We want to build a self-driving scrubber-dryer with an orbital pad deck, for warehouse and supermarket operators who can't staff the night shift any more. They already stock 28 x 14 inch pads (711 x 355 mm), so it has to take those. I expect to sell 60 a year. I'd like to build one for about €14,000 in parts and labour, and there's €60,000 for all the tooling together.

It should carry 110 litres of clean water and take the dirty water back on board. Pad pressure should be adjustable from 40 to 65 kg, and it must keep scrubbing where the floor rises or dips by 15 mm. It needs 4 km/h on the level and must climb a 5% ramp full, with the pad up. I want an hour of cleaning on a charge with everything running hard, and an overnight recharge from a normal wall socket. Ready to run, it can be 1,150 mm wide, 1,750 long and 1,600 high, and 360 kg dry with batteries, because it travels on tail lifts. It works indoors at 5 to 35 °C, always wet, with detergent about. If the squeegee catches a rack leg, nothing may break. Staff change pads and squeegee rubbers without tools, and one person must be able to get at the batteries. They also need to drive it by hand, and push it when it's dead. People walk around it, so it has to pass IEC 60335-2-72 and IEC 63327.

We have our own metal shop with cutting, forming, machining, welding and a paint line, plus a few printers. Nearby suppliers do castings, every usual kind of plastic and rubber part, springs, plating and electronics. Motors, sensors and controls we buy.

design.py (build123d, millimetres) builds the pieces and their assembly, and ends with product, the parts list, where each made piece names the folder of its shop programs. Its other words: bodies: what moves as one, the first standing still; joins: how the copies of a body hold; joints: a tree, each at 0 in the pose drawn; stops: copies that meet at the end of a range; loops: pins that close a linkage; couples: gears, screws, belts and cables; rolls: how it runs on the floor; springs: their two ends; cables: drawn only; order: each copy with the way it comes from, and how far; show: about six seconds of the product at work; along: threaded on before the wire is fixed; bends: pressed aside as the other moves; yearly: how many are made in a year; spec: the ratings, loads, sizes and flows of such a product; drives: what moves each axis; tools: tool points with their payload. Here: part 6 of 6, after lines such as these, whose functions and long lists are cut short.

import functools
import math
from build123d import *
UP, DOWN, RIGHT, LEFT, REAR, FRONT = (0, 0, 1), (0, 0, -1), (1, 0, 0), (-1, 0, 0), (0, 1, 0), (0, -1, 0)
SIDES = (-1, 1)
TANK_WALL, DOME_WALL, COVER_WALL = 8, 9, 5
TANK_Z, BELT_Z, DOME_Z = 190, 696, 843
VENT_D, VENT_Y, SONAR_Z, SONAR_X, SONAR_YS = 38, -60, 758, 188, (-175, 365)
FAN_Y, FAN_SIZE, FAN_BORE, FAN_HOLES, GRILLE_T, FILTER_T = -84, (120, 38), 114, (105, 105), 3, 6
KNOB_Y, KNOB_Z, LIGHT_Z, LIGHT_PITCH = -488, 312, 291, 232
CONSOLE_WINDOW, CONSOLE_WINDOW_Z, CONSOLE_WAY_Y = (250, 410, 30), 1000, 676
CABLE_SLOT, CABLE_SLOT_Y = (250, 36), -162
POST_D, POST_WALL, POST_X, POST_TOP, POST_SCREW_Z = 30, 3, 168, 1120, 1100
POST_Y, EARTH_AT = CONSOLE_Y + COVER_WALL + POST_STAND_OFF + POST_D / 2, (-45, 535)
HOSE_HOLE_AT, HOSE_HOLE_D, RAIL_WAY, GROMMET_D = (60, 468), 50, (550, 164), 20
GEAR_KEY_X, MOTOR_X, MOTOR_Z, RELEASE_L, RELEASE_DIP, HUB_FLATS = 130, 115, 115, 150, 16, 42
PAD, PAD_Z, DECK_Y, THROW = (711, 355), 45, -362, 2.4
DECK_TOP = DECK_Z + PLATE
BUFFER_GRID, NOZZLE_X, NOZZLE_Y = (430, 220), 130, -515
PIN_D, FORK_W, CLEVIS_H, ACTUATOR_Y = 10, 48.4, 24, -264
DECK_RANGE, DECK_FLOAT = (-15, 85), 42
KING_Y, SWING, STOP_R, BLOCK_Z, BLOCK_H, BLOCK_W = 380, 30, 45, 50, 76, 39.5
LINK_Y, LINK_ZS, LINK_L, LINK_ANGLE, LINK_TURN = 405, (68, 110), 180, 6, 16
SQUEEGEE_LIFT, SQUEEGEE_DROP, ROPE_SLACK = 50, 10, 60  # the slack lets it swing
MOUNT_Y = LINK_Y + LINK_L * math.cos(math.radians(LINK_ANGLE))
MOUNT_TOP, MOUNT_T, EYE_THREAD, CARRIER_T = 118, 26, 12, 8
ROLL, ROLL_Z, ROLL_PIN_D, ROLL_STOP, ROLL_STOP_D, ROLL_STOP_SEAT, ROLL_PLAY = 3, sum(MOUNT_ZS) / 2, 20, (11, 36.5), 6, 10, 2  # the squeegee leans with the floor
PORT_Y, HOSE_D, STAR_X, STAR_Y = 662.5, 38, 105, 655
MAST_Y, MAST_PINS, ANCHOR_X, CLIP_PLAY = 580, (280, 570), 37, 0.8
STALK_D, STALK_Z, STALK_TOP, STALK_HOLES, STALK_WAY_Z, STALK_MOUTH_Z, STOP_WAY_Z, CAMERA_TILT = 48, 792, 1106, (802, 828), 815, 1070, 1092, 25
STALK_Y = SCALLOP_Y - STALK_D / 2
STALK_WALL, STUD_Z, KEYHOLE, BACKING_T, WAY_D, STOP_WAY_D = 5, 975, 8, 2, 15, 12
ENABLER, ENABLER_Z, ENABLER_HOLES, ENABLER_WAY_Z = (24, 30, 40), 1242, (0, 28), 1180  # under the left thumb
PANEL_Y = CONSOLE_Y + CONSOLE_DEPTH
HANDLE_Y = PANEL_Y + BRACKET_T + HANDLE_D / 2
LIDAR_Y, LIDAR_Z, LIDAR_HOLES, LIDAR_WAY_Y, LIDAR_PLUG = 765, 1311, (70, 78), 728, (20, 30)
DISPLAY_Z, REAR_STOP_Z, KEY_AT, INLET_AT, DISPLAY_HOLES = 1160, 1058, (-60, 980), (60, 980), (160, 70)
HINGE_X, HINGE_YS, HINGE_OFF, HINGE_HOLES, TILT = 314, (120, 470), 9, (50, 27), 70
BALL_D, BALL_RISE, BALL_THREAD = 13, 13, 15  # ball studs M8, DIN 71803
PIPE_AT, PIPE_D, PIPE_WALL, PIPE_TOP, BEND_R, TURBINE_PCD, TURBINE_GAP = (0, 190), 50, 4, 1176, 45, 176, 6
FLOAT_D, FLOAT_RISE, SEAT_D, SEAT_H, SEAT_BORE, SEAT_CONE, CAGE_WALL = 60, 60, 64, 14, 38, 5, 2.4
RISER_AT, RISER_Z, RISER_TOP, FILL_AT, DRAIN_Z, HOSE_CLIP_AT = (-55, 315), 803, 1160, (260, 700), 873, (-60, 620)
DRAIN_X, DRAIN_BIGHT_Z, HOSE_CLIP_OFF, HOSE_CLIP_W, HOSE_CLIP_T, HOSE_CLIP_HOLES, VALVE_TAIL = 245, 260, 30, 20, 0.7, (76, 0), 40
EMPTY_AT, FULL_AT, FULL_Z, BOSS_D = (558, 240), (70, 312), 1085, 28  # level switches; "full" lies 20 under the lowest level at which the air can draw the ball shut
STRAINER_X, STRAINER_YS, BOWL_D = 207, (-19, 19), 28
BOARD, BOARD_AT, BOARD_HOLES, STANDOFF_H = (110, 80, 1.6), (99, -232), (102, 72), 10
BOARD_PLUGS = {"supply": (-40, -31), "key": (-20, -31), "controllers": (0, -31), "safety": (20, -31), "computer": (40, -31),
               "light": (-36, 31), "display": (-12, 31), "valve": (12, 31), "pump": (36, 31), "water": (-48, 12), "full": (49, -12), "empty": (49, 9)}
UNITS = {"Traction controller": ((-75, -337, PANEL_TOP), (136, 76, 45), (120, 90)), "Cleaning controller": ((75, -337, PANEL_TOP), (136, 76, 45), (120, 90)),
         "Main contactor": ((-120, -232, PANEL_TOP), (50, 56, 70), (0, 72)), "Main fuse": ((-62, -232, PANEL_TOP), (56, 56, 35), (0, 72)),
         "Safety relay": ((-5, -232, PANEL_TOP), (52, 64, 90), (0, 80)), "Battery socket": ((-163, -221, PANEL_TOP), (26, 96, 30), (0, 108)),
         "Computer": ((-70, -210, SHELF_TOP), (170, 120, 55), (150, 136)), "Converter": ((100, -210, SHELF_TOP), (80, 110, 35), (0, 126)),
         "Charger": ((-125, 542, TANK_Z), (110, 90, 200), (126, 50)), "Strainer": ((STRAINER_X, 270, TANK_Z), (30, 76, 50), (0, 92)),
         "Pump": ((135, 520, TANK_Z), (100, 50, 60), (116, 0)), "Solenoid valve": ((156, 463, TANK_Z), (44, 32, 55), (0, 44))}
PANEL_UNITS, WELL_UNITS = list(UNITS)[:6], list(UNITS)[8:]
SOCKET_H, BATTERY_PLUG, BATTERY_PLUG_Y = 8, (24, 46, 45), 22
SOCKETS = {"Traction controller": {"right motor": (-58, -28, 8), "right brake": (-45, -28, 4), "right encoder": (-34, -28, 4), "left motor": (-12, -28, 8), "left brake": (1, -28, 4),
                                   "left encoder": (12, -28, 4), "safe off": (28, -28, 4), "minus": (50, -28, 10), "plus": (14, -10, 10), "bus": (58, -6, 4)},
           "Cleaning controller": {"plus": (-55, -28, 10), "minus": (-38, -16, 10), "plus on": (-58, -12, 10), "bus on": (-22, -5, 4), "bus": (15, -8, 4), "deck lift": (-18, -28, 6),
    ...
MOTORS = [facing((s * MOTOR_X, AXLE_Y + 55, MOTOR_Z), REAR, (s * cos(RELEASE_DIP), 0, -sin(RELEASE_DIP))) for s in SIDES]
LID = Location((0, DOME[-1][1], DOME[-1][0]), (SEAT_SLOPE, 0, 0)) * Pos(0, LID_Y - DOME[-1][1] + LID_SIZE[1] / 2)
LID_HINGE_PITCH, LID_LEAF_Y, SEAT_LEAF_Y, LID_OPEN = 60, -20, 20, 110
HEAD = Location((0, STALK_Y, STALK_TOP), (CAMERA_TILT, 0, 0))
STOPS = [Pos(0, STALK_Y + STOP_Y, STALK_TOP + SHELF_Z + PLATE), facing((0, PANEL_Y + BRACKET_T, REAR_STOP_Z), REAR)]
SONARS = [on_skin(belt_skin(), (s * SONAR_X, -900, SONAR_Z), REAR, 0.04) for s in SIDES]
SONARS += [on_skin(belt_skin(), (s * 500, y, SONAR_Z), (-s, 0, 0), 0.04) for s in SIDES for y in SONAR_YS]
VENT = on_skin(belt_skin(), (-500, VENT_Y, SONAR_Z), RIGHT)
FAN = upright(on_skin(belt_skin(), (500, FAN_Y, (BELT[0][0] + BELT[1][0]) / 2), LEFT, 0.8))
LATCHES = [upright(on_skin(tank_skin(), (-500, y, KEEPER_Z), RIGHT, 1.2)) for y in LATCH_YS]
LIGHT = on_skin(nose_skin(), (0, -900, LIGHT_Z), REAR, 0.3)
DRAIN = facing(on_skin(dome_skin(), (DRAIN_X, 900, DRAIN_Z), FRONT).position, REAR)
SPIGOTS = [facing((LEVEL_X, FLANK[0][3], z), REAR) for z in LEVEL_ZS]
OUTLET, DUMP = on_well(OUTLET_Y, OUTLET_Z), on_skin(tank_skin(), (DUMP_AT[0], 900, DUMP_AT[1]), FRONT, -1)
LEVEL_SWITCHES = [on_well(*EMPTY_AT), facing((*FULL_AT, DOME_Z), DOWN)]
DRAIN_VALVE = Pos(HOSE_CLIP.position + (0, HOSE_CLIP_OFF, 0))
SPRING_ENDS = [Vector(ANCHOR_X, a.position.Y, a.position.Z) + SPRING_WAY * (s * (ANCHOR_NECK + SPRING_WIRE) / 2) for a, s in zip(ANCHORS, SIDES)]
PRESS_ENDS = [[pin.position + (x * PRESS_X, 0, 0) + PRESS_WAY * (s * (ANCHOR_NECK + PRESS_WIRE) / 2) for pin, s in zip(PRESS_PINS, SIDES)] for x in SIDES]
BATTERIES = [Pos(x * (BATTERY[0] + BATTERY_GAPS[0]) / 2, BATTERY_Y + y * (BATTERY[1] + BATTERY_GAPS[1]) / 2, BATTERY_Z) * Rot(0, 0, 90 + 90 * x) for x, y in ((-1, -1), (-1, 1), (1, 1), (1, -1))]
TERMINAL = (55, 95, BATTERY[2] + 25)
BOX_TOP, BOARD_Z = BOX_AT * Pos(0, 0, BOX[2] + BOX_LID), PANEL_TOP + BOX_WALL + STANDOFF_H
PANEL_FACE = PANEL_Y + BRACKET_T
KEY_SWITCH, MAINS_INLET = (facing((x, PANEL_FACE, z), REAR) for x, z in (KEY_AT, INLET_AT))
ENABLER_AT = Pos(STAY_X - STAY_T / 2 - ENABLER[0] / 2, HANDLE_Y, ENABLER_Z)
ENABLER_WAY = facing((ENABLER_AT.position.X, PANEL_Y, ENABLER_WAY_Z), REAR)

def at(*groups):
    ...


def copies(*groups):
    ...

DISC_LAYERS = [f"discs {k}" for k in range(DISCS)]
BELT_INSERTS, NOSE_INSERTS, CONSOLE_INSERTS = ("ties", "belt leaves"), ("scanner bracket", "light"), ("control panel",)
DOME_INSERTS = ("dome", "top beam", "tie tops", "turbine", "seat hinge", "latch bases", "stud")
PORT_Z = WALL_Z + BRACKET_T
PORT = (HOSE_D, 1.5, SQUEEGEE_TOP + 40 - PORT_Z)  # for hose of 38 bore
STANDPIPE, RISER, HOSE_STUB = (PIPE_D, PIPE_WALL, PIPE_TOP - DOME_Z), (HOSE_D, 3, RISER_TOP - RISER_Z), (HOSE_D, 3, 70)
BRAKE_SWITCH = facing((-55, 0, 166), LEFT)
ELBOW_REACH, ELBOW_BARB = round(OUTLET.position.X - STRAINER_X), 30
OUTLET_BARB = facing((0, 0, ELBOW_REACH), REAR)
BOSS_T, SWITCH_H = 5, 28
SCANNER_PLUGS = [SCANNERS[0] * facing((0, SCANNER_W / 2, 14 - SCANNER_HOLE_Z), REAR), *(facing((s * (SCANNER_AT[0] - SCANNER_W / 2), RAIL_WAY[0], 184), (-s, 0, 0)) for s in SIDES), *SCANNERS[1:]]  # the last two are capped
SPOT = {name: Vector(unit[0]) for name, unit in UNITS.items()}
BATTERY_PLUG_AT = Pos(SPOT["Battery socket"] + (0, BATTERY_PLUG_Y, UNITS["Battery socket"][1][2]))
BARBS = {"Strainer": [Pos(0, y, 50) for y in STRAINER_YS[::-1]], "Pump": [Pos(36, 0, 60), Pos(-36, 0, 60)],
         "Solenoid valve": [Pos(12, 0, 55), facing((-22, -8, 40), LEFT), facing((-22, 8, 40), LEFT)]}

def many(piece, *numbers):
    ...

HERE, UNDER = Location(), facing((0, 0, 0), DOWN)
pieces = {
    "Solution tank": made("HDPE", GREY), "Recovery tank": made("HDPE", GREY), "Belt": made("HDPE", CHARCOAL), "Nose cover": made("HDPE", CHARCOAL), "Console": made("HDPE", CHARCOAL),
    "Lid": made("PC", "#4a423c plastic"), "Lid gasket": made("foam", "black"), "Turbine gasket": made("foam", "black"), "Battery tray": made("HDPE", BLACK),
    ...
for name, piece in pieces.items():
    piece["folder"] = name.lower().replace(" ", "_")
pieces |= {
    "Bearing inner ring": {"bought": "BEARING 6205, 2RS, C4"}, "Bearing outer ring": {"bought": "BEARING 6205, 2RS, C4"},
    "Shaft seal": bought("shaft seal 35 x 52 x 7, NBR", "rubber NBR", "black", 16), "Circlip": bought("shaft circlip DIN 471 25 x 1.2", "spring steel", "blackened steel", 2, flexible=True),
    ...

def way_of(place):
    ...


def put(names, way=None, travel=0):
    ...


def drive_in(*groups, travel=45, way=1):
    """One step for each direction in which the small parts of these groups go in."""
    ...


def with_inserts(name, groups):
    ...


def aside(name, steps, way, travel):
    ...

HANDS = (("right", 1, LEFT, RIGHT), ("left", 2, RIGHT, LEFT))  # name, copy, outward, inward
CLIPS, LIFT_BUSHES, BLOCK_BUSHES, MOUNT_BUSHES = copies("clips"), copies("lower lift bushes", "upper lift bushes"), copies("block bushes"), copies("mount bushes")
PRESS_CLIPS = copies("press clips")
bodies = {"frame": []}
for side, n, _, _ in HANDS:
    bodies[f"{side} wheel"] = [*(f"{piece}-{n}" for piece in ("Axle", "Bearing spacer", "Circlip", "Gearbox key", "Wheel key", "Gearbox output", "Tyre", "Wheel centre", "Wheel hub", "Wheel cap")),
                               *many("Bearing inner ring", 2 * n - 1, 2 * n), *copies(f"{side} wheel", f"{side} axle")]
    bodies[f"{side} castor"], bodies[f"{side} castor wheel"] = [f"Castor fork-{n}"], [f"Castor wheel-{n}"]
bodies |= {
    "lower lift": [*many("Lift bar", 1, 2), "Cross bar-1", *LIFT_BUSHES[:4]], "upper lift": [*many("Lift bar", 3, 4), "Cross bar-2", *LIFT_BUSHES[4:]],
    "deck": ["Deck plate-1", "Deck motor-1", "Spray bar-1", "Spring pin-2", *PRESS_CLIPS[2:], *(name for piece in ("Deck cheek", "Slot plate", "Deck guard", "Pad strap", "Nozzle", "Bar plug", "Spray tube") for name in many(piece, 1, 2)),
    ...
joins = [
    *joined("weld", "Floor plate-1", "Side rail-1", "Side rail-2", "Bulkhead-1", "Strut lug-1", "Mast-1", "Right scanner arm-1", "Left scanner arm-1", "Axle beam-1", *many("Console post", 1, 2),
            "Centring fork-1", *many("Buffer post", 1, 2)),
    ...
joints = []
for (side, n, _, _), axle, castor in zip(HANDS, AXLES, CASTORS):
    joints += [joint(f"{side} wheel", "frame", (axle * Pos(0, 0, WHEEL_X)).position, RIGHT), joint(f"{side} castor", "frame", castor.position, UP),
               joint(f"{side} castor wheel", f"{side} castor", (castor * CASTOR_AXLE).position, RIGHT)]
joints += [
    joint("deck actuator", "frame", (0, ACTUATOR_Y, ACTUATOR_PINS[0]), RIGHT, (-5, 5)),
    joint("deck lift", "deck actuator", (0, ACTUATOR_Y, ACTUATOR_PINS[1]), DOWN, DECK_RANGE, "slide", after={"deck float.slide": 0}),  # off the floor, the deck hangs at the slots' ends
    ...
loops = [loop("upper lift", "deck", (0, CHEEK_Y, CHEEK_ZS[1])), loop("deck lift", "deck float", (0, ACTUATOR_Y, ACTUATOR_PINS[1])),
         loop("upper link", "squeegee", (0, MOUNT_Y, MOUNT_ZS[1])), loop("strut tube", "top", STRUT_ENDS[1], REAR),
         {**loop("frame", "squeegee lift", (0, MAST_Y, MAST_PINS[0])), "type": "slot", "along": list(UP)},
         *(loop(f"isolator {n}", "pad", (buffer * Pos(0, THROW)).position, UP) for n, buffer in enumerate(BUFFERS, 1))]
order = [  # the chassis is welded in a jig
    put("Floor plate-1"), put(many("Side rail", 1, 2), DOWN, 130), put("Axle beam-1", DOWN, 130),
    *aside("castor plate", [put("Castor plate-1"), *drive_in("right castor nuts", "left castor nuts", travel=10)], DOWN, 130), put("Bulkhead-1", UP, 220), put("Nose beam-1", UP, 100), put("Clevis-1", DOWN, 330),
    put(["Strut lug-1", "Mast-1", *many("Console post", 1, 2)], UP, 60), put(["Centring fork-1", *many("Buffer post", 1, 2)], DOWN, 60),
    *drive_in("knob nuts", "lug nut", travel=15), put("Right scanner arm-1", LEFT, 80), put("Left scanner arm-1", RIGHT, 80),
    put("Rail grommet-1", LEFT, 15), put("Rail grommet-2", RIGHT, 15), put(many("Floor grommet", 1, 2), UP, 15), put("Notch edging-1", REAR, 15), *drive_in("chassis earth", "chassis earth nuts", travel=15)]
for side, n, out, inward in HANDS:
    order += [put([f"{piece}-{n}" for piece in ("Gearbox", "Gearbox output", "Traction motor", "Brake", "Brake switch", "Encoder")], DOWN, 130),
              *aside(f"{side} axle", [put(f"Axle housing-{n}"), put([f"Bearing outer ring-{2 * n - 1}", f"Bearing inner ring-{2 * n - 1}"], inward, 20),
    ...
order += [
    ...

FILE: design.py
    *aside("deck", [
        put("Deck plate-1"), put([*many("Deck cheek", 1, 2), *many("Slot plate", 1, 2)], UP, 45), put(["Deck motor-1", "Deck motor shaft-1"], UP, 50), *drive_in("deck motor"),
        *aside("spray bar", [put("Spray bar-1"), put(many("Spray tube", 1, 2), REAR, 10), put("Bar plug-1", LEFT, 15), put("Bar plug-2", RIGHT, 15)], DOWN, 35),
        put(["Deck guard-1", "Deck guard-2", "Nozzle-1", "Nozzle-2"], UP, 50), *drive_in("guards", "guards nuts"), put(many("Pad strap", 1, 2), FRONT, 10), *drive_in("pad straps"),
        put(many("Roller", 1, 2), DOWN, 20), *drive_in("deck rollers", travel=50), *drive_in("roller washers"), *drive_in("roller nuts"), put("Rotor key-1", REAR, 10), put("Counterweight-1", DOWN, 40),
        *(put([f"Isolator-{n}", *many("Isolator plate", n, n + 4)], DOWN, 40) for n in (1, 2, 3, 4)), *drive_in("buffer tops"),
        *aside("pad driver", [put("Bearing cup-1"), put(["Bearing outer ring-5", "Bearing inner ring-5"], UP, 20), put("Eccentric-1", UP, 20), put("Pad driver-1", DOWN, 10),
                              *drive_in("bearing cup")], DOWN, 50),
        put("Eccentric washer-1", DOWN, 20), *drive_in("eccentric", "buffer feet"), put(["Hook face-1", "Backer pad-1", "Scrub pad-1"], DOWN, 20),
        put(["Actuator case-1", "Actuator rod-1"], UP, 170), put(many("Spring pin", 1, 2), RIGHT, 95), put(PRESS_CLIPS, REAR, 20), put(many("Deck spring", 1, 2), REAR, 40)], DOWN, 380),
    *drive_in("cheek pivots", travel=25), *drive_in("cheek pivots nuts", travel=15), put("Link pin-3", RIGHT, 56), put(CLIPS[2], FRONT, 20),
    *aside("squeegee arm", [
        put("Swing block-1"), put("Stop pin-1", UP, 20), *drive_in("king bushes", "block bushes", travel=20), put("Squeegee link-1", REAR, 40),
        *aside("upper link", [put("Pitch rod-1"), *drive_in("outer pitch nuts", travel=25, way=-1), put("Link fork-1", way_of(at("inner pitch nuts")[0]), 15), put("Link fork-2", way_of(at("inner pitch nuts")[1]), 15),
                              *drive_in("inner pitch nuts", travel=12)], REAR, 40),
        *aside("mount", [put("Squeegee mount-1"), *drive_in("mount bushes", "roll bushes", travel=15), put("Roll stop-1", REAR, 15), put("Eye bolt-1", UP, 15),
                         *aside("carrier", [put("Roll lug-1"), put("Roll pin-1", FRONT, 10), put("Squeegee carrier-1", REAR, 10)], REAR, 40), put("Roll clip-1", FRONT, 10)], REAR, 40),
        put(["Link pin-1", "Link pin-2", *many("Anchor pin", 1, 2)], RIGHT, 60), put([CLIPS[k] for k in (0, 1, 5, 6)], FRONT, 20), put("Squeegee spring-1", UP, 40)], DOWN, 60),
    put("King pin-1", DOWN, 100), *drive_in("king nut", travel=20),
    *aside("squeegee", [
        put("Squeegee top-1"), put(["Front wall-1", "Rear wall-1", *copies("star nuts", "wheel tabs nuts")], DOWN, 10), *drive_in("front studs", "rear studs", travel=10),
        *aside("chamber", [put("Chamber roof-1"), put("Suction port-1", UP, 10)], DOWN, 90), put(many("End seal", 1, 2), DOWN, 45),
        *(step for end, way in (("Front", FRONT), ("Rear", REAR)) for step in (put(f"{end} blade-1", way, 20), put(f"{end} strap-1", way, 20), *drive_in(f"{end.lower()} blade", travel=11))),
        put(["Right wheel tab-1", "Left wheel tab-1"], UP, 60), *drive_in("wheel tabs", "wheel washers"), put("Roller-3", RIGHT, 10), put("Roller-4", LEFT, 10),
        *drive_in("squeegee wheels", travel=50), *drive_in("squeegee wheels nuts", travel=15)], REAR, 200),
    *(put(copies(group), UP, 15) for group in ("knob sleeves", *DISC_LAYERS)), put(many("Star knob", 1, 2), UP, 28),
    *(put([f"Buffer stud-{n}", f"Buffer-{n}"], DOWN, 25) for n in (1, 2)),
    put(["Long actuator case-1", "Long actuator rod-1"], FRONT, 90), *(step for n in (4, 5) for step in (put(f"Link pin-{n}", RIGHT, 56), put(CLIPS[n - 1], FRONT, 20))),
    {"put": ["Strainer-1"], "path": [[0, 0, 60], [-40, 0, 0], [0, 0, 520]]}, put([f"{unit}-1" for unit in WELL_UNITS if unit != "Strainer"], UP, 520), *drive_in(*WELL_UNITS),
    {"group": "power panel", "steps": [put("Power panel-1"), put([*(f"{unit}-1" for unit in PANEL_UNITS), "Battery plug-1"], UP, 30), *drive_in(*PANEL_UNITS),
                                       put("Board box-1", UP, 100), *drive_in("standoffs", travel=60), put("IO board-1", UP, 60), *drive_in("board"),
                                       *aside("box lid", [put("Box lid-1"), *drive_in("glands", travel=15)], UP, 60), *drive_in("box lid")]},
    {"put": ["@power panel"], "path": [[0, 0, 20], [0, 60, 140], [0, 0, 160]]},
    *drive_in("power panel"), put("Slot edging-1", UP, 20), put("Battery tray-1", UP, 520), *(put(f"Battery-{n}", UP, 520) for n in (1, 2, 3, 4)), put("Tray foam-1", UP, 520),
    put("Battery bar-1", UP, 270), *drive_in("battery rods", travel=520), *drive_in("floor nuts", travel=14), *drive_in("battery nuts"),
    *aside("console", with_inserts("Console-1", CONSOLE_INSERTS), UP, 440),
    *({"put": [name], "path": [[0, 0, 35], [-s * POST_X, 0, 0], [0, 200, 0]]} for s, name in zip(SIDES, copies("saddles"))), *drive_in("posts", travel=50),
    {"put": copies("console"), "path": [[0, 0, 200], [0, 150, 0]]}, put(many("Blanking plug", 1, 2), UP, 10),  # set in through the window, driven from above
    *aside("top", [
        *with_inserts("Recovery tank-1", DOME_INSERTS), put(["Standpipe-1", "Inlet riser-1", "Weld boss-2", *many("Tank pillar", 1, 2, 3, 4)], DOWN, 400), put("Hose stub-1", REAR, 45), put("Full switch-1", DOWN, 290),
        *aside("float valve", [put("Return bend-1"), put("Float seat-1", DOWN, 10), put("Float-1", DOWN, 10), put("Float cage-1", DOWN, 130), *drive_in("cage"), put("Vacuum filter-1", DOWN, 110)], UP, 220),
        put("Debris basket-1", UP, 150), *drive_in("stud", travel=30), *aside("turbine", [put("Turbine-1"), put("Turbine gasket-1", UP, 20)], DOWN, 50), *drive_in("turbine"),
        {"group": "belt", "steps": [
            *with_inserts("Belt-1", BELT_INSERTS), put("Hose stub-2", way_of(VENT), 75), put("Stalk backing-1", REAR, 60),
            put("Fan-1", way_of(FAN * UNDER), 120), put(["Fan grille-1", "Fan filter-1"], way_of(FAN), 20), *drive_in("fan"),
            *aside("stalk", [put("Stalk-1"), put("Camera bracket-1", UP, 30), put("Stalk plug-1", DOWN, 10), put("Stalk grommet-1", LEFT, 20), put("Stop grommet-1", REAR, 12),
                             put(["Camera-1", "Camera face-1", *many("Camera plug", 1, 2)], way_of(HEAD), 100), *drive_in("camera"),
                             put(["Stop button body-1", "Stop button head-1"], UP, 50), put("Panel nut-1", DOWN, 42), put("Stop cover-1", way_of(HEAD * UNDER), 48), *drive_in("stop cover")], FRONT, 30),
            put("Way sleeve-1", REAR, 20), {"put": copies("stalk"), "path": [[0, 160, 0], [0, 0, 150]]},
            *aside("computer tray", [put("Computer tray-1"), put(["Computer-1", "Converter-1"], UP, 30), *drive_in("Computer", "Converter")], UP, 150),
            *drive_in("computer tray"), *(put(f"Ultrasonic sensor-{n}", way_of(sonar), 30) for n, sonar in enumerate(SONARS, 1)), *drive_in("sonars")]},
        {"put": ["@belt"], "path": [[0, 0, -KEYHOLE], [0, -160, 0], [0, 0, -560]]},
        *aside("top beam", [put("Top beam-1"), *drive_in("beam nut", travel=10)], DOWN, 150), *drive_in("dome", "top beam"), put("Tie plate-1", LEFT, 20), put("Tie plate-2", RIGHT, 20), *drive_in("ties", "tie tops"),
        *aside("lid", [put("Lid-1"), put("Lid gasket-1", DOWN, 20), put(["Seat leaf-1", "Lid leaf-1"], way_of(LID), 40), *drive_in("lid hinge", "lid hinge nuts")], way_of(LID), 40), *drive_in("seat hinge")], UP, 500),
    *(put([f"Tank leaf-{n}", f"Belt leaf-{n}"], RIGHT, 20) for n in (1, 2)), *drive_in("tank leaves", "belt leaves"),
    # The gas spring goes in at its full length, while the hinged top is held tipped right open: its studs are screwed in, and its sockets snap on to them
    put(["Strut tube-1", "Strut rod-1", *many("Ball stud", 1, 2)], FRONT, BALL_THREAD + 1),
    *aside("handle", [
        put("Control panel-1"), put("Handle-1", REAR, 20), put(many("Handle stay", 1, 2), REAR, 40), put("Lidar bracket-1", UP, 30), {"put": many("Grip", 1, 2), "in_place": "wound"},
        put([f"Lidar {part}-1" for part in ("base", "housing", "window", "plug")], UP, 40), *drive_in("lidar", travel=13),
        put(["Enabling switch-1", "Panel grommet-1"], REAR, 60), *drive_in("enabler"),
        put("Display-1", REAR, 20), *drive_in("display"), put(["Stop button body-2", "Stop button head-2"], REAR, 50), put(["Key switch-1", "Key-1"], REAR, 50),
        put("Mains inlet-1", REAR, 50), put(many("Panel nut", 2, 3, 4), FRONT, 50), *drive_in("panel earth", "panel earth nuts")], REAR, 80),
    *drive_in("control panel"),
    *(put(f"Latch keeper-{n}", way_of(latch), 20) for n, latch in enumerate(LATCHES, 1)), *drive_in("keepers"),
    *(put([f"Latch base-{n}", f"Latch strap-{n}"], way_of(latch), 30) for n, latch in enumerate(LATCHES, 1)), *drive_in("latch bases"),
    put("Hose clip-1", REAR, 20), put("Hose ring-1", UP, 30), *drive_in("hose clip", "hose ring"), put("Drain valve-1", REAR, 50),
    *(put([f"Scanner-{n}", f"Scanner window-{n}", *many("Scanner socket", n, n + 2)], REAR, 100) for n in (2, 3)), *drive_in("right scanner", "left scanner"),
    *drive_in("nose pads", travel=10), *aside("nose", [
        *with_inserts("Nose cover-1", NOSE_INSERTS), put("Light bar-1", way_of(LIGHT), 20), *drive_in("light"),
        *aside("front scanner", [put("Scanner bracket-1"), put(["Scanner-1", "Scanner window-1", "Scanner socket-1"], FRONT, 100), *drive_in("front scanner")], FRONT, 20), *drive_in("scanner bracket"),
        put("Scanner hood-1", FRONT, 100), *drive_in("hood")], FRONT, 300),
    put("Right pocket liner-1", LEFT, 60), put("Left pocket liner-1", RIGHT, 60), put("Nose knob-1", LEFT, 80), put("Nose knob-2", RIGHT, 80),
]


def cable(d, finish, *route):
    """A cable through corners that are rounded to four diameters. A body's name stands before the corners that it carries."""
    corners, body = [], "frame"
    for stop in route:
        if isinstance(stop, str):
            body = stop
        else:
            corners.append((body, Vector(stop)))
    legs = [b - a for (_, a), (_, b) in zip(corners, corners[1:])]
    ways = [leg.normalized() for leg in legs]
    wants = [0, *(4 * d * math.tan(math.radians(a.get_angle(b) / 2)) for a, b in zip(ways, ways[1:])), 0]
    through = [(*corners[0], ways[0])]
    for k, (body, corner) in enumerate(corners[1:-1], 1):
        cut = wants[k] * min(1, *((legs[i].length - 1) / max(wants[i] + wants[i + 1], 1) for i in (k - 1, k)))
        through += [(body, corner - ways[k - 1] * cut, ways[k - 1]), (body, corner + ways[k] * cut, ways[k])][:1 + (cut > 0.5)]
    through.append((*corners[-1], ways[-1]))
    return {"d": d, "finish": finish, "through": [[body, [round(v, 2) for v in point], [round(v, 4) for v in way]] for body, point, way in through]}


def over(start, level, *way):
    """From a terminal up to a level, and along it through points (x, y); a last point (x, y, z) is reached from above."""
    return [tuple(start), (*tuple(start)[:2], level), *((*point[:2], level) for point in way), *(point for point in way[-1:] if len(point) == 3)]


def top_of(unit, name):
    return tuple(SPOT[unit] + (*SOCKETS[unit][name][:2], UNITS[unit][1][2] + SOCKET_H))


def battery_pole(y):
    return tuple((BATTERY_PLUG_AT * Pos(0, y, BATTERY_PLUG[2])).position)


def plug(name):
    return BOARD_AT[0] + BOARD_PLUGS[name][0], BOARD_AT[1] + BOARD_PLUGS[name][1], BOARD_Z + BOARD[2]


def post(battery, pole, toward=None):
    """The top of a battery's post, or its flank that looks toward a way."""
    point = (BATTERIES[battery - 1] * Pos(pole * TERMINAL[0], pole * TERMINAL[1], TERMINAL[2])).position
    return tuple(point + Vector(toward) * 9 - (0, 0, 5) if toward else point)


def along(place, *distances):
    return [tuple((place * Pos(0, 0, d)).position) for d in distances]


def barb(unit, k):
    return along(Pos(SPOT[unit]) * BARBS[unit][k], 20)[0]


def across_hinge(k, level, *on_top):
    """The k-th cable from a level in the well into the belt. It hangs in a bight, arches over the rim and runs 390 along the hinges' line,
    so that tipping the top swings this run round and asks for no more length."""
    x, y, lane = 212 - 11 * k, 380 - 10 * k, 264 - 9 * k
    return [(x, 20, level), (x, 120, 530), (x, y, 530), (x, y, 738), (lane, 290, 738), "top", (lane - 18, -100, BELT_Z + 12), *on_top]


def into_console(x, y, level, *end):
    return [(x, CONSOLE_WAY_Y + y, level), (x, CONSOLE_WAY_Y + y, 800), *end]


def through_stalk(x, y, z, *end):
    return [(x, STALK_Y + y, z), (x, STALK_Y + y, STALK_WAY_Z + y + 1.5), (x, -330, STALK_WAY_Z + y + 1.5), *end]


POWER, RETURN, SIGNAL, HOSE = "red rubber", "black rubber", "grey rubber", "clear plastic"
FUSE, CONTACTOR, SAFETY, TRACTION, CLEANING = "Main fuse", "Main contactor", "Safety relay", "Traction controller", "Cleaning controller"

# Rails: 24 V battery (4 x 6 V, 224 Ah) -> battery plug, 175 A -> fuse block, 125 A -> contactor, 150 A -> both controllers, all on 25 mm2.
#   The controllers pre-charge from the key's supply, which comes with their CAN cable, before the contactor closes.
#   30 A branch: charger, 25 A, fed from the mains inlet; panel and chassis have an earth stud each.
#   10 A branch: IO board, through the key; isolating converter, 24 V, 4 A -> computer and its sensors. The key wakes the computer through the IO board.
# Traction controller, 2 x 40 A: each motor (16 A, 36 A peak, 2 x 6 mm2), its brake (0.5 A, closed without current, opened by its lever to push the machine) and its encoder (5 V).
# Cleaning controller: deck motor (100 A output, 39 A, 98 A peak, 2 x 16 mm2), turbine (40 A output, 24 A, 2 x 6 mm2), both actuators (8 A outputs, 3 A, 2 x 1 mm2 and three cores for the position).
# IO board: pump (1.3 A), water valve (0.35 A) and light bar (0.25 A) on low-side switches; 24 V and CAN for display and safety controller; CAN to controllers and computer.
#   Its inputs: the level sensors for "solution empty" and "recovery full". Either ends the run.
# Safety controller: both stop buttons, the three scanners, the key's mode contacts and the enabling switch, two channels each; both encoders, both brake switches and the charger's lock-out.
#   A stop opens the safe-off inputs of both controllers, which stop their motors and let the brakes close, and the contact that feeds pump and water valve.
#   For stop buttons and lock-out the contactor then drops too, without load, and they are reset by hand; a scanner's stop ends 2 s after its field is clear.
#   Brakes: safe-off stays open until both switches report "closed" with the coils off, so the robot can't drive with a lever latched.
#   Auto: speed and direction choose the scanners' fields, from 0.15 m at 0.3 m/s to 1 m at 1.3 m/s; their warning fields go by CAN to the computer, which slows down first.
#   Manual: the scanners are muted, the wheels turn only while the enabling switch is held half way, and more than 0.8 m/s forward or 0.3 m/s backward is a stop.
# Computer: lidar and camera (supply and Ethernet), six ultrasonic sensors on two RS-485 chains, and the belt's fan (24 V, 0.3 A, with its speed signal).
cables = [
    cable(10, POWER, *over(post(1, -1), 515, battery_pole(11))), cable(10, RETURN, *over(post(4, 1), 565, battery_pole(-11))),
    cable(10, POWER, *over(top_of("Battery socket", "plus"), 520, top_of(FUSE, "plus"))), cable(10, RETURN, *over(top_of("Battery socket", "minus"), 536, top_of(FUSE, "minus"))),
    *(cable(10, RETURN, *over(a, 500, b)) for a, b in ((post(1, 1), post(2, -1)), (post(2, 1), post(3, -1)), (post(3, 1), post(4, -1)))),
    cable(10, POWER, *over(top_of(FUSE, "out"), 503, top_of(CONTACTOR, "in"))), cable(10, POWER, *over(top_of(CONTACTOR, "out"), 503, top_of(CLEANING, "plus"))),
    cable(10, RETURN, *over(top_of(FUSE, "cleaning"), 478, top_of(CLEANING, "minus"))),
    cable(10, POWER, *over(top_of(CLEANING, "plus on"), 480, top_of(TRACTION, "plus"))), cable(10, RETURN, *over(top_of(FUSE, "traction"), 518, top_of(TRACTION, "minus"))),
    cable(3, "green rubber", *along(MAINS_INLET, -46, -66), *along(at("panel earth")[0], -66, -12)), cable(3, "green rubber", (-70, EARTH_AT[1], 250), (*EARTH_AT, 250), *along(at("chassis earth")[0], -12)),
    cable(8, POWER, *over(top_of("Charger", "out"), 530, (-165, -120), top_of(FUSE, "charger"))), cable(4, SIGNAL, *over(top_of("Charger", "lock-out"), 580, (-140, -60), top_of(SAFETY, "charger"))),
    cable(7, RETURN, *over(top_of("Charger", "mains"), 560, (-105, 679)), *into_console(-11, 4, 560, (INLET_AT[0], 680, 900), (INLET_AT[0], 680, INLET_AT[1]), *along(MAINS_INLET, -46))),
    cable(5, POWER, *over(top_of(FUSE, "board"), 540, plug("supply"))), cable(5, SIGNAL, *over(plug("safety"), 528, (85, -292), top_of(SAFETY, "board"))), cable(4, POWER, *over(plug("water"), 520, top_of(SAFETY, "water"))),
    cable(4, SIGNAL, *over(top_of(SAFETY, "coil"), 528, top_of(CONTACTOR, "coil"))),
    *(cable(4, "yellow rubber", *over(top_of(SAFETY, name), 534, top_of(unit, "safe off"))) for name, unit in (("traction", TRACTION), ("cleaning", CLEANING))),
    cable(4, SIGNAL, *over(plug("controllers"), 490, top_of(CLEANING, "bus"))), cable(4, SIGNAL, *over(top_of(CLEANING, "bus on"), 462, top_of(TRACTION, "bus"))),
    *(cable(d, finish, *over(top_of(TRACTION, f"{side} {name}"), level, (s * lane, CABLE_SLOT_Y, MOTOR_Z)), (s * lane, y, MOTOR_Z), (s * (MOTOR_X - r), y, MOTOR_Z)) for s, side in zip(SIDES, ("right", "left"))
      for d, finish, name, level, lane, y, r in ((8, RETURN, "motor", 552, 40, 200, 42), (4, SIGNAL, "brake", 560, 30, 253, 41), (4, SIGNAL, "encoder", 566, 22, 280, 24))),
    *(cable(4, "yellow rubber", *over(top_of(SAFETY, f"{side} encoder"), 510, (s * 14, CABLE_SLOT_Y, MOTOR_Z)), (s * 14, 306, MOTOR_Z), *along(motor, 231, 214)) for s, side, motor in zip(SIDES, ("right", "left"), MOTORS)),
    *(cable(4, "yellow rubber", *over(top_of(SAFETY, f"{side} brake"), 510, (s * 6, CABLE_SLOT_Y, 146)), *along(motor * BRAKE_SWITCH, 58, 0)) for s, side, motor in zip(SIDES, ("right", "left"), MOTORS)),
    cable(12, RETURN, *over(top_of(CLEANING, "deck"), 500, (96, CABLE_SLOT_Y, 270)), "deck", (120, DECK_Y, DECK_TOP + 182), (78, DECK_Y, DECK_TOP + 182)),
    cable(6, RETURN, *over(top_of(CLEANING, "deck lift"), 498, (28, CABLE_SLOT_Y - 8, 325)), "deck actuator", (8, ACTUATOR_Y + 57, 325)),
    cable(6, RETURN, *over(top_of(CLEANING, "squeegee lift"), 588, (140, 535), (0, 535)), "squeegee actuator", (0, 535, MAST_PINS[1] - 17)),
    cable(8, RETURN, *over(top_of(CLEANING, "turbine"), 600, (162, -290)), *across_hinge(4, 600, (120, -100, 712), (120, PIPE_AT[1], 700), (44, PIPE_AT[1], 700))),
    cable(5, POWER, *over(top_of(FUSE, "converter"), 610), *across_hinge(3, 610, (165, -150, 785), *over(top_of("Converter", "in"), 785)[::-1])),
    cable(5, SIGNAL, *over(plug("computer"), 618), *across_hinge(2, 618, (180, -155, 796), *over(top_of("Computer", "bus"), 796)[::-1])),
    cable(5, POWER, "top", *over(top_of("Converter", "out"), 792, top_of("Computer", "supply"))),
    cable(4, POWER, "top", *over(top_of("Computer", "fan"), 822), *along(FAN * Pos(-40, 52, -COVER_WALL - FAN_SIZE[1]), -30, 0)),
    cable(4, SIGNAL, *over(top_of(SAFETY, "front stop"), 626), *across_hinge(0, 626, *through_stalk(0, 2, STOP_WAY_Z, (200, -165, 812))[::-1], (0, -368, STOP_WAY_Z), (0, -345, 1116), *along(STOPS[0], -63, -46))),
    *(cable(5, f"{colour} rubber", "top", *(tuple((HEAD * Pos(point)).position) for point in beside), (-46, STALK_Y + y, STALK_MOUTH_Z + 3),
            *through_stalk(y, -3, STALK_MOUTH_Z, (x, -290, 812), *over(top_of("Computer", colour), 812)[::-1]))
      for beside, colour, y, x in (([(-51, 36.5, 34.2), (-51, -8, 12)], "green", -3, -50), ([(-45, 60, 32.4), (-45, 45, 18), (-45, -2, 14)], "yellow", 3, -30))),  # from the camera's angled plugs
    *(cable(4, SIGNAL, "top", *over(top_of("Computer", f"{side} sonars"), 790, (s * 150, -320)), (s * 172, -370, 763), *along(sonar * Pos(0, 5), -50, -24)) for s, side, sonar in zip(SIDES, ("right", "left"), SONARS)),
    *(cable(4, SIGNAL, "top", *along(SONARS[a] * Pos(0, -5), -24, -46), *over_vent, *along(SONARS[b] * Pos(0, 5), -46, -24))
      for a, b, over_vent in ((0, 2, []), (2, 3, [(-250, VENT_Y, 805)]), (1, 4, []), (4, 5, []))),
    cable(6, "green rubber", (0, LIDAR_WAY_Y, LIDAR_Z - LIDAR_PLUG[1]), (0, LIDAR_WAY_Y, 1230), (0, 660, 1150), (0, 660, 860), (6, 666, 800), (6, 666, 660), (150, 600, 605), (150, 20, 634),
          *across_hinge(1, 634, (190, -160, 804), *over(top_of("Computer", "lidar"), 804)[::-1])),
    cable(4, SIGNAL, *over(top_of(SAFETY, "rear stop"), 590, (-120, -60), (-120, 682)), *into_console(-4, -10, 590, (0, 690, 900), (0, 690, REAR_STOP_Z), *along(STOPS[1], -46))),
    cable(5, POWER, *over(plug("key"), 580, (130, 560)), *into_console(0, 12, 580, (KEY_AT[0], 692, 900), (KEY_AT[0], 692, KEY_AT[1]), *along(KEY_SWITCH, -46))),
    cable(4, "yellow rubber", *over(top_of(SAFETY, "mode"), 604, (-110, -60), (-110, 640)), *into_console(-13, -6, 604, (KEY_AT[0] + 6, 684, 900), (KEY_AT[0] + 6, 684, KEY_AT[1]), *along(KEY_SWITCH * Pos(6), -46))),
    cable(4, "yellow rubber", *over(top_of(SAFETY, "enable"), 597, (165, 560)),
          *into_console(13, -5, 597, (40, 670, 900), *along(ENABLER_WAY, -60, HANDLE_Y - PANEL_Y), *along(ENABLER_AT, -ENABLER[2] / 2))),
    cable(5, SIGNAL, *over(plug("display"), 570, (140, 580)), *into_console(11, 4, 570, (22, 700, 900), (22, 700, DISPLAY_Z - 20), (22, PANEL_FACE, DISPLAY_Z - 20))),
    cable(5, RETURN, *over(plug("pump"), 492, (185, -60), (185, 400), top_of("Pump", "in"))), cable(4, RETURN, *over(plug("valve"), 508, (172, -60), (172, 400), top_of("Solenoid valve", "in"))),
    cable(4, SIGNAL, *over(plug("empty"), 486, (178, -60), (178, EMPTY_AT[0], EMPTY_AT[1] - 2)), *along(LEVEL_SWITCHES[0], SWITCH_H)),
    cable(4, SIGNAL, *over(plug("full"), 592), *across_hinge(5, 592, (150, -75, 745), (135, FULL_AT[1], 780), (*FULL_AT, 780), *along(LEVEL_SWITCHES[1], SWITCH_H))),
    # The nose cover's two cables lie in a zigzag, so that it can be lifted clear and unplugged
    cable(4, RETURN, *over(plug("light"), 486, (76, CABLE_SLOT_Y, 360)), (92, -470, 360), (92, -470, 215), (30, -470, 215), (30, -470, LIGHT_Z), (0, -500, LIGHT_Z), *along(LIGHT, 0)),
    cable(6, "yellow rubber", *over(top_of(SAFETY, "front scanner"), 574, (-100, -170, 360)), (-100, -450, 360), (-100, -450, 290), (70, -450, 290), (70, -450, 240), (-100, -470, 240), (-100, -470, 200), (0, -470, 200),
          *along(SCANNER_PLUGS[0], SOCKET_H)),
    *(cable(6, "yellow rubber", *over(top_of(SAFETY, f"{side} scanner"), 545, (s * 66, 0), (s * 116, 484), (s * 66, 484, RAIL_WAY[1])), (s * 100, *RAIL_WAY), (s * 275, *RAIL_WAY),
            (s * 297, RAIL_WAY[0], 184), *along(socket_at, SOCKET_H)) for s, side, socket_at in zip(SIDES, ("right", "left"), SCANNER_PLUGS[1:])),
    # Hoses: tank, strainer, pump, valve, spray bar; level gauge; suction (a stretch hose, for the tipped top); exhaust; drain. Last, the squeegee's lift rope.
    cable(15, HOSE, *over(*along(OUTLET * OUTLET_BARB, ELBOW_BARB), 308, barb("Strainer", 0))), cable(15, HOSE, *over(barb("Strainer", 1), 326, (STRAINER_X, 440), barb("Pump", 0))),
    cable(15, HOSE, *over(barb("Pump", 1), 320, barb("Solenoid valve", 0))),
    *(cable(11, HOSE, (114, y, 230), (x, y, 230), (x, y, 160), (x, 380, 160), (s * 56, 280, 165), (s * 56, -45, 165), (s * 100, -100, 165), (s * 130, -140, 165), (s * NOZZLE_X, -180, 203),
            "deck", (s * NOZZLE_X, NOZZLE_Y, 190), (s * NOZZLE_X, NOZZLE_Y, DECK_TOP + 24)) for s, x, y in ((1, 68, 455), (-1, 52, 471))),

    cable(15, HOSE, *along(SPIGOTS[0], 26, 72), *along(SPIGOTS[1], 72, 26)),
    cable(45, RETURN, "squeegee lean", (0, PORT_Y, PORT_Z + PORT[2]), "frame", (-68, PORT_Y - 10, 635), (*RISER_AT, 635), "top", (*RISER_AT, RISER_Z)),
    cable(45, RETURN, "top", (0, PIPE_AT[1] - 120, 781), (0, VENT_Y, 781), *along(VENT, -HOSE_STUB[2] - 60, -HOSE_STUB[2])),
    cable(45, RETURN, "top", *along(DRAIN, 45), "frame", *((x, DRAIN_VALVE.position.Y, z) for x, z in ((DRAIN_X, DRAIN_Z), (DRAIN_X, DRAIN_BIGHT_Z), (HOSE_CLIP_AT[0], DRAIN_BIGHT_Z))),
          *along(DRAIN_VALVE, -VALVE_TAIL)),
    cable(3, "stainless steel", "squeegee lift", (0, MAST_Y, MAST_PINS[0] - 10), "squeegee", (0, MOUNT_Y, MOUNT_TOP + 34)),
]

product = {
    "name": "Autonomous floor scrubber", "yearly": 60, "pieces": pieces, "bodies": bodies, "joins": joins, "joints": joints, "loops": loops, "order": order, "cables": cables,
    "stops": [*({"joint": "swing", "at": s * SWING, "between": ["Stop pin-1", "Castor plate-1"]} for s in SIDES), {"joint": "lid", "at": LID_OPEN, "between": ["Lid leaf-1", "Seat leaf-1"]},
              *({"joint": "squeegee lean", "at": s * ROLL, "between": ["Roll lug-1", "Roll stop-1"]} for s in SIDES), {"joint": "top", "at": TILT, "between": ["Strut tube-1", "Strut rod-1"]},
              {"joint": "float", "at": FLOAT_RISE, "between": ["Float-1", "Float seat-1"]}],
    "couples": [{"follows": "squeegee", "drive": "squeegee lift", "ratio": LINK_TURN / SQUEEGEE_LIFT, "cable": True}],
    "springs": [{"copy": "Squeegee spring-1", "from": ["swing", list(SPRING_ENDS[0])], "to": ["squeegee", list(SPRING_ENDS[1])]},
                *({"copy": f"Deck spring-{n}", "from": ["deck float", list(low)], "to": ["deck", list(high)]} for n, (low, high) in enumerate(PRESS_ENDS, 1))],
    "bends": [pair for n in (1, 2) for pair in ([f"Latch strap-{n}", f"Latch keeper-{n}"], [f"Buffer-{n}", "Squeegee top-1"])],
    "drives": [*({"joint": f"{side} wheel", "by": [f"Gearbox-{n}", f"Gearbox output-{n}"], "rated": 20, "peak": 45, "speed": 600, "brake": True} for side, n, _, _ in HANDS),
               {"joint": "rotor", "by": ["Deck motor-1", "Deck motor shaft-1"], "rated": 3.2, "peak": 8, "speed": 13200},
               *({"joint": name, "by": [f"{unit} case-1", f"{unit} rod-1"], "rated": 1000, "peak": 1200, "speed": 15, "brake": True}  # no brake, but a screw that locks itself
                 for name, unit in (("deck lift", "Actuator"), ("squeegee lift", "Long actuator")))],
    "tools": [{"on": "Solution tank-1", "at": [0, 240, 455], "payload_kg": 110}],  # the full solution tank
    "rolls": {"along": list(FRONT), "driven_by": "right wheel",
              "wheels": [[f"{side} {name}", f"{piece}-{n}"] for name, piece in (("wheel", "Tyre"), ("castor wheel", "Castor wheel")) for side, n, _, _ in HANDS]},
    "show": [{"move": {"deck lift": PAD_Z, "deck float.slide": 0}, "seconds": 0.9}, {"move": {"deck lift": PAD_Z + DECK_FLOAT / 2, "deck float.slide": DECK_FLOAT / 2}, "seconds": 0.4},
             {"move": {"right wheel": 270, "rotor": 2160, "swing": 20}, "seconds": 1.8, "steady": True},
             {"move": {"right wheel": 540, "rotor": 4320, "swing": 0}, "seconds": 1.8, "steady": True}, {"move": {"deck lift": 0, "deck float.slide": 0, "squeegee lift": SQUEEGEE_LIFT}, "seconds": 1.2}],
    "spec": {"grams": 296000, "volts": 24,
             "flows": [{"of": "water", "bar": 0.05, "in": [*FILL_AT, BELT_Z + 10], "out": list(along(SPIGOTS[0], 22)[0]), "bore": 7},
                       {"of": "air", "bar": 0.15, "in": [*RISER_AT, RISER_Z + 5], "out": [*PIPE_AT, DOME_Z + 5], "open": {"float": 0}, "shut": {"float": FLOAT_RISE}, "bore": 25}]},
}
